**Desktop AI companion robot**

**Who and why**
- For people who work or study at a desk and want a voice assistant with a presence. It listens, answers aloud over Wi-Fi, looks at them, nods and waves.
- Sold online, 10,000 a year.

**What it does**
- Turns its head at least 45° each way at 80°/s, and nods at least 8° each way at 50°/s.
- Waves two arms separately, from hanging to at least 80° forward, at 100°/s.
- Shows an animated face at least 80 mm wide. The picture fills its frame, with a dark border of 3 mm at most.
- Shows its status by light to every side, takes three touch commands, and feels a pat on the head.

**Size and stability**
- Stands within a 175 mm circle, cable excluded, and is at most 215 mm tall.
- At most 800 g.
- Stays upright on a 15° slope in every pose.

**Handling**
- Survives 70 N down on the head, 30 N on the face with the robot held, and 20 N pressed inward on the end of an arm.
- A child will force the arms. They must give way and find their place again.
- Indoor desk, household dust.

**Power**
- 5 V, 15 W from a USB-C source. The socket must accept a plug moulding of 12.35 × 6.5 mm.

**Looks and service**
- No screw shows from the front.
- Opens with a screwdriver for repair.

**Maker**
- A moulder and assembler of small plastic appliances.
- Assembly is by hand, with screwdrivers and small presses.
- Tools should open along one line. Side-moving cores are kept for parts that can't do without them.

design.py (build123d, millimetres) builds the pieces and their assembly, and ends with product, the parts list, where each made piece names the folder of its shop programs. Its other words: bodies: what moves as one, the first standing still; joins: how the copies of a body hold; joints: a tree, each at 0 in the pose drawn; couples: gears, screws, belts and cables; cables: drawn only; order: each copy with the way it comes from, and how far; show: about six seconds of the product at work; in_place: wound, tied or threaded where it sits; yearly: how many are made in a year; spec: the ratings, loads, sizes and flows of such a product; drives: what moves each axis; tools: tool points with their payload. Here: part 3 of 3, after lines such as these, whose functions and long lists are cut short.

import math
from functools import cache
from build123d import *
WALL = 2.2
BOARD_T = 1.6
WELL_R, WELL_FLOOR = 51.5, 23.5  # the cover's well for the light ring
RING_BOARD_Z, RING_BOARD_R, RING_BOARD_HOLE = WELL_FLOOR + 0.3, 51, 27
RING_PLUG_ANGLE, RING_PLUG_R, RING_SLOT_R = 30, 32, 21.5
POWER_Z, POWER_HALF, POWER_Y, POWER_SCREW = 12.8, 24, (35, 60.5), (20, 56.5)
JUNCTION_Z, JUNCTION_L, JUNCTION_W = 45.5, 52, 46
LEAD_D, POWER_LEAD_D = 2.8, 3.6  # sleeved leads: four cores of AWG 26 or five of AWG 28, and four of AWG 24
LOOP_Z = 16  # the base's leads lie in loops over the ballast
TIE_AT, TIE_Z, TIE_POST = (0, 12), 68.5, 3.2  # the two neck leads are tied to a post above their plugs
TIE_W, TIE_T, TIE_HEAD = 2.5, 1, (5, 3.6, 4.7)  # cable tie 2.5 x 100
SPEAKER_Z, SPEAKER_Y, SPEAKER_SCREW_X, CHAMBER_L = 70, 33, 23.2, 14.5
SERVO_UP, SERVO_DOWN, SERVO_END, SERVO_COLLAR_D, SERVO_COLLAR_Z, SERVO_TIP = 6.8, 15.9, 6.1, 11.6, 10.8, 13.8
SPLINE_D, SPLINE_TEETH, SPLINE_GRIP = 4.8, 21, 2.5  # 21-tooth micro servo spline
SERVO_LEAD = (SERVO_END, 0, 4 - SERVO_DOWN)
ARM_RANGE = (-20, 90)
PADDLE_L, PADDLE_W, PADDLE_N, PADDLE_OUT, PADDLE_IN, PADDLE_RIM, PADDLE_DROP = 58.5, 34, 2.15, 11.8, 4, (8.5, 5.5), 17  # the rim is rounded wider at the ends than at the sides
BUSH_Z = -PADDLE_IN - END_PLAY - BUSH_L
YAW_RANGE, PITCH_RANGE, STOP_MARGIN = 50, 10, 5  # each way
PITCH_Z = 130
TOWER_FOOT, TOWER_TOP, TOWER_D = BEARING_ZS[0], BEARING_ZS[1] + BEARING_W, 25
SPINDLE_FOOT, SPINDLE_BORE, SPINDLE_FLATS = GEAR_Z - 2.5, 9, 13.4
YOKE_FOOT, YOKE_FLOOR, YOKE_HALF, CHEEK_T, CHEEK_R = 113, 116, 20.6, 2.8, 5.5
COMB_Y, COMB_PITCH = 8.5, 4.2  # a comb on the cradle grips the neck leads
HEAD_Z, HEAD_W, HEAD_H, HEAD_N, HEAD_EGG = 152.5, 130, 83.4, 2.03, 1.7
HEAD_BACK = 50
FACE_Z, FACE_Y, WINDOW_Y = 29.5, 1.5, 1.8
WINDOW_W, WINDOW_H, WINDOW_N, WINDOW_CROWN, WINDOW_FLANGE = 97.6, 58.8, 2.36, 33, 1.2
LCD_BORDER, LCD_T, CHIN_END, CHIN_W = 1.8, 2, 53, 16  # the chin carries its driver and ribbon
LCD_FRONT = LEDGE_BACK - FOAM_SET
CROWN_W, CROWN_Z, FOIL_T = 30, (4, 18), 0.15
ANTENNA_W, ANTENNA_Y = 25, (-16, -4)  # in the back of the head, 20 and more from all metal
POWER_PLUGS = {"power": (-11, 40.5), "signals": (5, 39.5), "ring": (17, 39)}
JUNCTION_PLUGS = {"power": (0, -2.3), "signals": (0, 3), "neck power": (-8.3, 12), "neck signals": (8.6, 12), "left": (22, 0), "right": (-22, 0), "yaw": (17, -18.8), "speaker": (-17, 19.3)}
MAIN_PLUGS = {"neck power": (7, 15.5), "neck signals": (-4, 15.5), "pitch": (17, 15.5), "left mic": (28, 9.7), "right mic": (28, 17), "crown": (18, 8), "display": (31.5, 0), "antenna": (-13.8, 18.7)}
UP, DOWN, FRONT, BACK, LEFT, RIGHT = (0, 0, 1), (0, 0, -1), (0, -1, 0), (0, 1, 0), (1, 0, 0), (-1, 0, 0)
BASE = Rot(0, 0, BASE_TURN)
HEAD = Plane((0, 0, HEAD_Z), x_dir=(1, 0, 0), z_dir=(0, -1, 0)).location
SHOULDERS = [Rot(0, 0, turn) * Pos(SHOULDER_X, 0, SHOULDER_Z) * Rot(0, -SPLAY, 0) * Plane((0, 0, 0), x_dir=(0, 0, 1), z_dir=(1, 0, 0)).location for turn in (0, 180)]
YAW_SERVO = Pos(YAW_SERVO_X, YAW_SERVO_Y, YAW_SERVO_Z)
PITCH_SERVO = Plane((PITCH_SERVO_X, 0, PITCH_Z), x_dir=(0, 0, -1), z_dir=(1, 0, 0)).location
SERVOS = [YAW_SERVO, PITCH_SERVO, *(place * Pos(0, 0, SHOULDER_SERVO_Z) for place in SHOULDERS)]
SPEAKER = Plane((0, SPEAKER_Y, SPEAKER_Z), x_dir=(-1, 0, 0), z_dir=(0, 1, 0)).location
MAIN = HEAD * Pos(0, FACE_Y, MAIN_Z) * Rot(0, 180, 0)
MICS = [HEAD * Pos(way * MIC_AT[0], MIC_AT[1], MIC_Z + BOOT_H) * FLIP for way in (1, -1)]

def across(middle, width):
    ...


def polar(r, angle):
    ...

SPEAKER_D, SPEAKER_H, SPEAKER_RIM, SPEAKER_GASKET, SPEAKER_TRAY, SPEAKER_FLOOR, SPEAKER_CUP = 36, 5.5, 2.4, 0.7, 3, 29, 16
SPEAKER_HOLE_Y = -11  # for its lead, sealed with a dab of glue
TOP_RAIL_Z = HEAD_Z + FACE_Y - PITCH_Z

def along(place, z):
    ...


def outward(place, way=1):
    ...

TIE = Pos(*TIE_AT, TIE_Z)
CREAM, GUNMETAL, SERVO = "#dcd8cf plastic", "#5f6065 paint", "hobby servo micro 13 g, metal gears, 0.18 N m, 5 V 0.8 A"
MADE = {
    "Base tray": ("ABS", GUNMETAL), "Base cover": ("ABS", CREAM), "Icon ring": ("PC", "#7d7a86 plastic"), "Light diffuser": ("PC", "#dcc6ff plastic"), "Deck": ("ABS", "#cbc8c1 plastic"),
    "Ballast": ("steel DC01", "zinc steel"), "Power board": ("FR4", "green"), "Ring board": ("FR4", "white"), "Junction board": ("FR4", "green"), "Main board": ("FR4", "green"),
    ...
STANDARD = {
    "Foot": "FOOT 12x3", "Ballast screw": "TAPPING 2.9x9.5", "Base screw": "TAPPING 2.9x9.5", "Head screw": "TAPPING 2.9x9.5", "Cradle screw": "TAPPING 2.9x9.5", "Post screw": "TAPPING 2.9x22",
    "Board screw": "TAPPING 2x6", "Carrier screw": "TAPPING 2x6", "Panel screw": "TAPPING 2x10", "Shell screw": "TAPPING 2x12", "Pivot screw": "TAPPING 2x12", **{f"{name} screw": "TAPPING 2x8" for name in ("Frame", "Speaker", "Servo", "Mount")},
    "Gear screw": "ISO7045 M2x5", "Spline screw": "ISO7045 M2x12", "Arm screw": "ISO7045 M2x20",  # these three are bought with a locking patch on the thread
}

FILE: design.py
UNITS = {
    "Servo case": (SERVO, "pa6, glass-filled", "black plastic", 12.7), "Servo output": (SERVO, "brass", "brass", 0.7),
    "Bearing outer ring": ("ball bearing 6702 ZZ, 15 x 21 x 4", "bearing steel", "steel", 2), "Bearing inner ring": ("ball bearing 6702 ZZ, 15 x 21 x 4", "bearing steel", "steel", 1.4),
    "Circlip": ("shaft circlip DIN 471 15 x 1, groove 14.3 x 1.1", "spring steel", "blackened spring steel", 0.7), "Washer": ("large washer DIN 9021 M2.5, 8 x 0.8", "zinc steel", "zinc steel", 0.3),
    "Shoulder bush": ("plain sleeve bush 12 x 14 x 6, plastic", "filled pa6 with solid lubricant", "dark grey plastic", 0.4),
    "Speaker basket": ("small loudspeaker 36 x 5.5, 8 ohm, 0.5 W", "zinc steel", "zinc steel", 8.7), "Speaker cone": ("small loudspeaker 36 x 5.5, 8 ohm, 0.5 W", "polyester film", "black", 0.3),
    "Display": ("free-form IPS display, oval lit area 95 x 54, 480 x 272, SPI, with ribbon, 3.3 V 0.5 W", "glass", "black", 22), "Microphone": ("MEMS microphone capsule 6 x 2.7, PDM, 3.3 V, with lead", "aluminium", "aluminium", 0.3),
    "Crown electrode": ("self-adhesive copper foil touch electrode 30 x 14, with lead", "copper", "copper", 0.4), "Touch contact": ("conductive foam pad 6 x 6, self-adhesive", "foam", "grey foam", 0.1),
    "Antenna": ("self-adhesive flexible Wi-Fi antenna 25 x 12, 2.4 GHz, with U.FL lead", "polyimide film", "black", 0.1),
    "Cable tie": ("cable tie 2.5 x 100, nylon, 80 N", "pa66", "natural white nylon", 0.3),
}
PIECES = {name: {"folder": name.lower().replace(" ", "_"), "material": material, "finish": finish} for name, (material, finish) in MADE.items()}
PIECES |= {name: {"bought": size} for name, size in STANDARD.items()}
PIECES |= {name: dict(zip(("bought", "material", "finish", "grams"), data)) for name, data in UNITS.items()}
PIECES["Servo output"]["threads"] = [{"male": False, "d": 2, "pitch": 0.4, "from": [0, 0, SERVO_TIP], "to": [0, 0, SERVO_TIP - 4]}]
PIECES["Foot"]["finish"] = "dark grey rubber"
for name in ("Speaker cone", "Crown electrode", "Antenna", "Circlip", "Cable tie"):
    PIECES[name]["flexible"] = True
MOUNTS = ["Shoulder mount-1", "Right shoulder mount-1"]


def copies(name, *numbers):
    return [f"{name}-{k}" for k in numbers]


def put(what, way=None, travel=30):
    return {"put": [what] if isinstance(what, str) else what, **({"from": way, "travel": travel} if way else {})}


def group(name, steps, way, travel):
    return [{"group": name, "steps": steps}, put("@" + name, way, travel)]


def servo(k):
    return [f"Servo case-{k}", f"Servo output-{k}"]


def arm_body(k):
    return [f"{name}-{k}" for name in ("Shoulder shaft", "Inner paddle", "Clutch spring", "Washer", "Arm screw", "Outer paddle")] + [f"Servo output-{k + 2}"]


def shoulder_steps(k):
    out, back, side = outward(SHOULDERS[k - 1]), outward(SHOULDERS[k - 1], -1), (LEFT, RIGHT)[k - 1]
    drive = [put(MOUNTS[k - 1]), put(f"Shoulder bush-{k}", out), put(f"Shoulder shaft-{k}", back), put(servo(k + 2), back), put(copies("Servo screw", 2 * k + 3, 2 * k + 4), back)]
    return [*group(f"shoulder {k}", drive, side, 50), put(copies("Mount screw", 2 * k - 1, 2 * k), side)]


def arm_steps(k):
    return [put(f"{name}-{k}", outward(SHOULDERS[k - 1])) for name in ("Inner paddle", "Clutch spring", "Washer", "Arm screw", "Outer paddle")]


def cable(d, finish, *stations):
    """A cable through stations (body, place, point, direction), each given in its place's coordinates."""
    through = [[body, list((place * Pos(point)).position), list(((place * Pos(way)).position - place.position).normalized())] for body, place, point, way in stations]
    return {"d": d, "finish": finish, "through": through}


def ribbon(d, colours, *stations):
    """A flat lead of cores side by side, which leave their first station abreast along its place's y."""
    place, middle = stations[0][1], cable(d, "", *stations)["through"]
    abreast, before = (place * Pos(BACK)).position - place.position, Vector(middle[0][2])
    cores = [{"d": d, "finish": f"{colour} plastic", "through": []} for colour in colours]
    for body, point, way in middle:
        now = Vector(way)
        abreast, before = abreast - (before + now) * (abreast.dot(now) / (1 + before.dot(now))), now
        for k, core in enumerate(cores):
            core["through"].append([body, list(Vector(point) + abreast * d * (k - (len(cores) - 1) / 2)), way])
    return cores


HERE, PLUG_H, SERVO_CORES = Location(), BOARD_T + 7, ("brown", "red", "orange")


def at_junction(name):
    return "torso", HERE, (*JUNCTION_PLUGS[name], JUNCTION_Z + PLUG_H), DOWN


def at_main(name):
    return "head", MAIN, (*MAIN_PLUGS[name], PLUG_H), DOWN


def at_power(name, way):
    x, y = POWER_PLUGS[name]
    return "torso", BASE, (x, y - 4.5, POWER_Z + BOARD_T + 2), way


def shoulder_lead(k, name):
    """It bends flat under the spindle's foot, and runs down the servo's bottom, in front of the neck harness."""
    stations = [((4.3, -0.15, 88.8), (-1, -0.05, 0)), ((0.9, -0.8, 84.2), (0.28, -0.12, -1)), ((6.3, -3.6, 66), (0.3, 0, -1)), ((15.5, -1.5, 59.7), (1, 0.25, 0))]
    own = lambda x, y, z: (x * (1 - 2 * k), y, z)
    return ribbon(1.1, SERVO_CORES, ("torso", SERVOS[k + 2], SERVO_LEAD, LEFT), *[("torso", HERE, own(*point), own(*way)) for point, way in stations], at_junction(name))


def base_loop(*stations):
    """A lead's loop through stations (x, y, heading) over the ballast; it lets the tray stand 60 off while it is plugged in."""
    return [("torso", BASE, (x, y, LOOP_Z), (*polar(1, heading), 0)) for x, y, heading in stations]


def base_lead(d, name, *stations):
    """From the socket under the junction board straight down through the deck, and in a loop to the power board."""
    x, y = JUNCTION_PLUGS[name]
    return cable(d, "black rubber", ("torso", HERE, (x, y, JUNCTION_Z - 8), DOWN), ("torso", HERE, (x, y, 27.5), DOWN), *base_loop(*stations), at_power(name, BACK))

def neck_lead(way, name):
    """It twists and bends between the tie in the torso and the comb in the head."""
    pair, tied, comb = way * LEAD_D / 2, way * (TIE_POST + LEAD_D) / 2, way * COMB_PITCH / 2
    x, y = JUNCTION_PLUGS[name]
    swerve = ("torso", HERE, ((x + tied) / 2, y, (JUNCTION_Z + PLUG_H + TIE_Z - TIE_W / 2) / 2), (-way, 0, 1))
    return cable(LEAD_D, "black rubber", at_junction(name)[:3] + (UP,), swerve, *[("torso", TIE, (tied, 0, z), UP) for z in across(0, TIE_W)],
                 ("torso", HERE, (pair, 2.9, SPINDLE_FOOT - 1), (0, -0.1, 1)), ("neck", HERE, (pair, -0.5, 104), UP), ("neck", HERE, (pair, 2.4, YOKE_FLOOR), (0, 0.6, 1)),
                 ("head", HERE, (comb, COMB_Y + 2.5, 135), UP), ("head", HERE, (comb, COMB_Y, PITCH_Z + TOP_RAIL_Z), UP), at_main(name))


def microphone_lead(k, name, *loop):
    """Its loop lets the rear shell stand 40 off while it is plugged in."""
    return ribbon(0.6, ("red", "black", "yellow", "white"), ("head", MICS[k], (0, 0, 0), DOWN), *[("head", HERE, *station) for station in loop], at_main(name))


RING_WAY = BASE * Rot(0, 0, RING_PLUG_ANGLE)
product = {
    "name": "Desktop AI companion robot",
    "yearly": 10000,
    "pieces": PIECES,
    # Forced by hand, a paddle rides up the saver's cam on its shaft, as far as its own stops in the mount. Within these there is one seat only:
    # it springs back into it, or the next sweep of the servo finds it. It is listed with the shaft as one body
    "bodies": {
        "torso": ["Base tray-1"],
        "neck": ["Neck yoke-1", "Neck sleeve-1", "Neck gear-1", "Circlip-1", *copies("Bearing inner ring", 1, 2), "Servo output-2", "Pitch bush-2", "Spline screw-1"],
        "yaw pinion": ["Servo output-1", "Servo gear-1", "Gear screw-1"],
        "head": ["Head front-1", "Head back-1", "Window-1", "Bezel-1", "Crown electrode-1", "Antenna-1", "Display carrier-1", *copies("Display gasket", 1, 2), "Display-1", "Main board-1", "Pitch cradle-1", "Pitch bush-1", "Pivot screw-1", "Servo case-2",
                 *copies("Servo screw", 3, 4), *copies("Carrier screw", 1, 2, 3, 4), *copies("Board screw", 6, 7, 8, 9), *copies("Cradle screw", 1, 2, 3, 4),
                 *(copy for name in ("Microphone boot", "Microphone", "Head screw") for copy in copies(name, 1, 2))],
        "left arm": arm_body(1),
        "right arm": arm_body(2),
    },
    # Each glue join is a self-adhesive back or a die-cut tape, which peels off for service
    # The bearings' outer rings and the neck gear are pressed onto crush ribs, pegs onto their knurl, and the shoulder bushes are captive behind the paddles.
    "joins": [
        *[[foot, "Base tray-1", "glue"] for foot in copies("Foot", *range(1, 9))], *[[pad, "Ring board-1", "glue"] for pad in copies("Touch contact", 1, 2, 3)],
        ["Icon ring-1", "Base cover-1", "glue"], ["Collar-1", "Torso frame-1", "press"], ["Cable tie-1", "Torso bowl-1", "tie"],
        ["Window-1", "Head front-1", "glue"], ["Bezel-1", "Head front-1", "glue"], ["Crown electrode-1", "Head front-1", "glue"], ["Antenna-1", "Head back-1", "glue"],
        ["Speaker gasket-1", "Torso back-1", "glue"], ["Display gasket-1", "Head front-1", "glue"], ["Display gasket-2", "Display carrier-1", "glue"], ["Display-1", "Display gasket-2", "glue"],
        ["Neck gear-1", "Neck yoke-1", "press"], *[[f"Shoulder bush-{k}", mount, "press"] for k, mount in enumerate(MOUNTS, 1)],
        *[[f"{a}-{k}", f"{b}-{k}", "press"] for k in (1, 2) for a, b in (("Outer paddle", "Inner paddle"), ("Microphone", "Microphone boot"))],
        *[[f"{a}-{k}", b, "press"] for k in (1, 2) for a, b in (("Bearing outer ring", "Torso frame-1"), ("Bearing inner ring", "Neck yoke-1"), ("Microphone boot", "Head back-1"))],
    ],
    "joints": [
        {"name": "yaw", "type": "hinge", "on": "torso", "moves": "neck", "at": [0, 0, TOWER_TOP], "axis": UP, "range": [-YAW_RANGE, YAW_RANGE]},
        {"name": "yaw servo", "type": "hinge", "on": "torso", "moves": "yaw pinion", "at": along(YAW_SERVO, SERVO_TIP), "axis": UP},
        {"name": "pitch", "type": "hinge", "on": "neck", "moves": "head", "at": [0, 0, PITCH_Z], "axis": LEFT, "range": [-PITCH_RANGE, PITCH_RANGE]},
        {"name": "left shoulder", "type": "hinge", "on": "torso", "moves": "left arm", "at": along(SHOULDERS[0], BUSH_Z), "axis": outward(SHOULDERS[0], -1), "range": ARM_RANGE},
        {"name": "right shoulder", "type": "hinge", "on": "torso", "moves": "right arm", "at": along(SHOULDERS[1], BUSH_Z), "axis": outward(SHOULDERS[1]), "range": ARM_RANGE},
    ],
    "couples": [{"follows": "yaw servo", "drive": "yaw", "ratio": -1, "between": ["Servo gear-1", "Neck gear-1"]}],
    # The servos stall at 0.18 N m and are rated at a third of it; the yaw gears lose a tenth, and the arms' savers give way at 0.1 N m.
    "drives": [{"joint": joint, "by": servo(k), "rated": rated, "peak": peak, "speed": speed, "brake": False}
               for k, (joint, rated, peak, speed) in enumerate([("yaw", 0.05, 0.16, 90), ("pitch", 0.06, 0.18, 60), ("left shoulder", 0.06, 0.1, 120), ("right shoulder", 0.06, 0.1, 120)], 1)],
    "tools": [{"on": f"Outer paddle-{k}", "at": tuple((place * Pos(-PADDLE_DROP - PADDLE_L / 2, 0, 0)).position), "payload_kg": 0} for k, place in enumerate(SHOULDERS, 1)],
    # Rails
    #   +5V     USB-C socket on the power board, 5 V 3 A, behind a resettable fuse and a surge diode; two cores of AWG 24 each way to the junction board.
    #           Peak: servo rail 1.7 + head 0.5 + light ring 0.4 + amplifier 0.3 = 2.9 A. The motion controller reads the socket's CC pins: on a 1.5 A source
    #           it moves one servo at a time with the ring dimmed, and on a weaker one it leaves the servo rail off.
    #   VSERVO  +5V through the junction board's current-limiting switch, 1.7 A, which opens on a watchdog timeout or when the rail sags under 3.5 V. That runs all four servos
    #           at their rated torque (0.3 A each), or one at its peak (0.8 A) beside two others. Past the limit only this rail sags. Two servos at most start together.
    #   HEAD    +5V through a 0.75 A resettable fuse on the junction board, by the neck's power lead (AWG 26).
    #   RING    +5V through a 0.75 A resettable fuse on the power board, by the ring harness (AWG 28).
    #   +3V3    a low-dropout regulator each on the junction board (motion controller; 20 mA), the ring board (touch chip; 2 mA) and the main board
    #           (Wi-Fi module, display, microphones; 0.4 A, down to 3.5 V in).
    # Loads and inputs
    #   Yaw and shoulder servos, each with its own potentiometer: pulses from the junction board's controller, by their three-wire leads. Pitch servo: pulses from the main board, by its lead.
    #   Each servo returns through its own shunt on the junction board. One that stalls for 0.2 s is let go, so that a held or twisted head turns its servo back, as far as its stops.
    #   Loudspeaker: I2S amplifier on the junction board, by a twin lead. Display: main board, by its ribbon; its backlight has a constant 120 mA from HEAD.
    #   Microphones, crown electrode and antenna: main board, by their leads.
    #   Light ring (60 LEDs, 6 mA each) and three touch pads: ring board, by the ring harness and the base's signal lead. There are no brakes, fans or stop button.
    # No plug of the neck's leads is over 8.6 across its corners, none of the base's over 10.8: they pass the spindle and the deck one after the other.
    "cables": [
        base_lead(POWER_LEAD_D, "power", (-13, -5, 195), (-30, -8, 180), (-43, 5, 90), (-29, 18, 0)),
        base_lead(LEAD_D, "signals", (3, -9, 275), (1, -21, 270), (11, -31, 0), (21, -21, 90), (11, 5, 110)),
        *ribbon(0.8, ("red", "black", "black", "blue", "yellow", "white"), ("torso", RING_WAY, (RING_PLUG_R - 3, 0, RING_BOARD_Z + BOARD_T + 1.6), RIGHT), ("torso", RING_WAY, (RING_SLOT_R + 0.5, 0, WELL_FLOOR - 2), DOWN),
                *base_loop((22, 4, 285), (32, -8, 0), (42, 4, 90), (29, 21, 160)), at_power("ring", BACK)),  # ring harness
        neck_lead(-1, "neck power"),
        neck_lead(1, "neck signals"),
        *ribbon(1.1, SERVO_CORES, ("torso", YAW_SERVO, SERVO_LEAD, LEFT), ("torso", HERE, (17, -20.2, 63.8), DOWN), at_junction("yaw")),
        *shoulder_lead(0, "left"),
        *shoulder_lead(1, "right"),
        *ribbon(1.1, SERVO_CORES, ("head", PITCH_SERVO, SERVO_LEAD, LEFT), ("head", HERE, (-6.5, 4.8, 119.1), (-0.3, 1, 0)), ("head", HERE, (-10.5, 10, 126), (-0.4, 0, 1)), ("head", HERE, (-15, 5, 157), (0, -0.2, 1)), at_main("pitch")),
        *ribbon(0.9, ("red", "black"), ("torso", SPEAKER, (0, SPEAKER_HOLE_Y, -SPEAKER_TRAY - 1.1), DOWN), ("torso", SPEAKER, (0, SPEAKER_HOLE_Y, -CHAMBER_L), DOWN), ("torso", HERE, (5, 15.2, 58), (1, 0.1, -0.3)),
              ("torso", HERE, (15, 21, 52), (0, 1, -0.4)), ("torso", HERE, (8, 28, 48.3), (-1, 0.1, -0.1)), ("torso", HERE, (-12, 28, 48.6), RIGHT),
              ("torso", HERE, (JUNCTION_PLUGS["speaker"][0], JUNCTION_W / 2, JUNCTION_Z + BOARD_T + 2), FRONT)),  # its loop lets the torso's back stand 50 off while it is plugged in
        cable(0.3, "amber plastic", ("head", HEAD, (1 - CHIN_END, WINDOW_Y, LCD_FRONT - LCD_T), DOWN), ("head", MAIN, (CHIN_END - 7, 0, BOARD_T + 1), RIGHT),
              ("head", MAIN, (MAIN_PLUGS["display"][0] + 3, 0, BOARD_T + 1), RIGHT)),  # display ribbon
        cable(1.1, "black rubber", ("head", HEAD, (ANTENNA_W / 2 - 2, sum(ANTENNA_Y) / 2, WALL + 3.2 - HEAD_BACK), (1, 0, 0.5)), ("head", HEAD, (28, -12, -25), UP), ("head", HEAD, (22, 12, 2), (-0.2, 0.6, 1)),
              ("head", MAIN, (*MAIN_PLUGS["antenna"], BOARD_T + 3.5), DOWN)),  # antenna lead, with slack to plug it in
        *microphone_lead(0, "left mic", ((20, 24, 156), DOWN), ((0, 22, 138), RIGHT), ((-23, 6, 158), (-0.3, -0.6, 1))),
        *microphone_lead(1, "right mic", ((-24, 27, 158), DOWN), ((-30, 19, 139), (-0.4, -1, 0)), ((-32, 8, 158), (0.1, -0.2, 1))),
        cable(0.8, "black rubber", ("head", HEAD, (2 - CROWN_W / 2, HEAD_H / 2 - 4, CROWN_Z[0] + 1), (-0.4, -0.5, -1)), ("head", HEAD, (-20, 20, -2), (0, -1, 0)), at_main("crown")),
    ],
    "order": [
        put("Torso frame-1"),
        put(["Bearing outer ring-2", "Bearing inner ring-2"], UP), put("Collar-1", UP), put("Neck sleeve-1", UP),
        put("Neck yoke-1", UP, 40),  # a tube backs the upper inner ring through the empty lower seat
        put(["Bearing outer ring-1", "Bearing inner ring-1"], DOWN, 55),  # a flat ram bears on both of its rings
        put("Neck gear-1", DOWN, 55), put("Circlip-1", DOWN, 50),
        *group("yaw drive", [put(servo(1)), put("Servo gear-1", UP), put("Gear screw-1", UP)], FRONT, 40), put(copies("Servo screw", 1, 2), DOWN, 45),
        *shoulder_steps(1), *shoulder_steps(2),
        put("Junction board-1", DOWN), put("Torso bowl-1", DOWN), put(copies("Frame screw", 1, 2, 3, 4), DOWN), {"put": ["Cable tie-1"], "in_place": "tied"},
        put("Torso front-1", FRONT, 60),
        *group("torso back", [put("Torso back-1"), put("Speaker gasket-1", FRONT, 50), put(["Speaker basket-1", "Speaker cone-1"], FRONT, 50), put("Speaker chamber-1", FRONT, 50), put(copies("Speaker screw", 1, 2), FRONT, 45)], BACK, 65),
        put(copies("Shell screw", 1, 2, 3, 4), BACK, 65),
        *group("base top", [put("Base cover-1"), put("Ring board-1", UP), put(copies("Board screw", 3, 4, 5), UP), put(copies("Touch contact", 1, 2, 3), UP), put("Light diffuser-1", UP), put("Icon ring-1", UP),
                            put(copies("Panel screw", 1, 2), DOWN), put("Deck-1", UP)], DOWN, 30),
        put(copies("Post screw", 1, 2, 3), DOWN, 35),
        *group("base tray", [put("Base tray-1"), put("Ballast-1", UP), put(copies("Ballast screw", 1, 2), UP), put("Power board-1", UP), put(copies("Board screw", 1, 2), UP)], DOWN, 30),
        put(copies("Base screw", 1, 2, 3, 4), DOWN), put(copies("Foot", *range(1, 9)), DOWN),
        {"put": servo(2), "path": [[-SPLINE_GRIP - 0.1, 0, 0], [0, 0, 40]]},
        put("Pitch cradle-1", FRONT), put("Pitch bush-1", RIGHT), put("Pivot screw-1", RIGHT), put("Pitch bush-2", LEFT), put("Spline screw-1", LEFT),
        put(copies("Servo screw", 3, 4), LEFT),  # last, when the cradle rests on its trunnions, so that the servo carries torque only
        *group("face", [put("Head front-1"), put("Window-1", FRONT), put("Bezel-1", FRONT), {"put": ["Crown electrode-1"], "path": [[0, 0, -5], [0, 30, 0]]}, put("Display gasket-1", BACK, 35),
                        *group("display", [put("Display carrier-1"), put("Display gasket-2", FRONT), put("Display-1", FRONT)], BACK, 35), put(copies("Carrier screw", 1, 2, 3, 4), BACK), put("Main board-1", BACK),
                        put(copies("Board screw", 6, 7, 8, 9), BACK)], FRONT, 40),
        put(copies("Cradle screw", 1, 2, 3, 4), BACK, 45),
        *group("head back", [put("Head back-1"), put("Antenna-1", FRONT, 55), put(copies("Microphone boot", 1, 2), FRONT, 40), put(copies("Microphone", 1, 2), FRONT, 40)], BACK, 40),
        put(copies("Head screw", 1, 2), BACK, 60),
        *arm_steps(1), *arm_steps(2),  # the cams are greased; with the arm raised, a gripper squeezes the two halves of a paddle together
    ],
    "show": [
        {"light": True, "seconds": 0.4},
        {"move": {"yaw": -50, "pitch": -8}, "seconds": 0.7},
        {"move": {"right shoulder": 90}, "seconds": 0.8},
        {"move": {"yaw": 0, "right shoulder": 20}, "seconds": 0.6},
        {"move": {"yaw": 50, "left shoulder": 90}, "seconds": 0.8},
        {"move": {"yaw": 0, "left shoulder": 20}, "seconds": 0.6},
        {"move": {"pitch": 10}, "seconds": 0.4},
        {"move": {"pitch": -10}, "seconds": 0.4},
        {"move": {"left shoulder": 75, "right shoulder": 75}, "seconds": 0.6},
        {"move": {"left shoulder": -20, "right shoulder": -20}, "seconds": 0.9},
        {"move": {"left shoulder": 0, "right shoulder": 0}, "seconds": 0.3},
        {"move": {"pitch": 0}, "seconds": 0.3},
    ],
    "spec": {"grams": 700, "volts": 5, "watts": 15, "loads": [{"on": "Head back-1", "newtons": 70, "way": DOWN, "at": [0, 2, HEAD_Z + HEAD_H / 2]},
                                                              {"on": "Window-1", "newtons": 30, "way": BACK, "at": [0, -WINDOW_CROWN, HEAD_Z]},
                                                              {"on": "Outer paddle-1", "newtons": 20, "way": RIGHT, "at": tuple((SHOULDERS[0] * Pos(-PADDLE_DROP - PADDLE_L / 2, 0, 0)).position)}]},
}
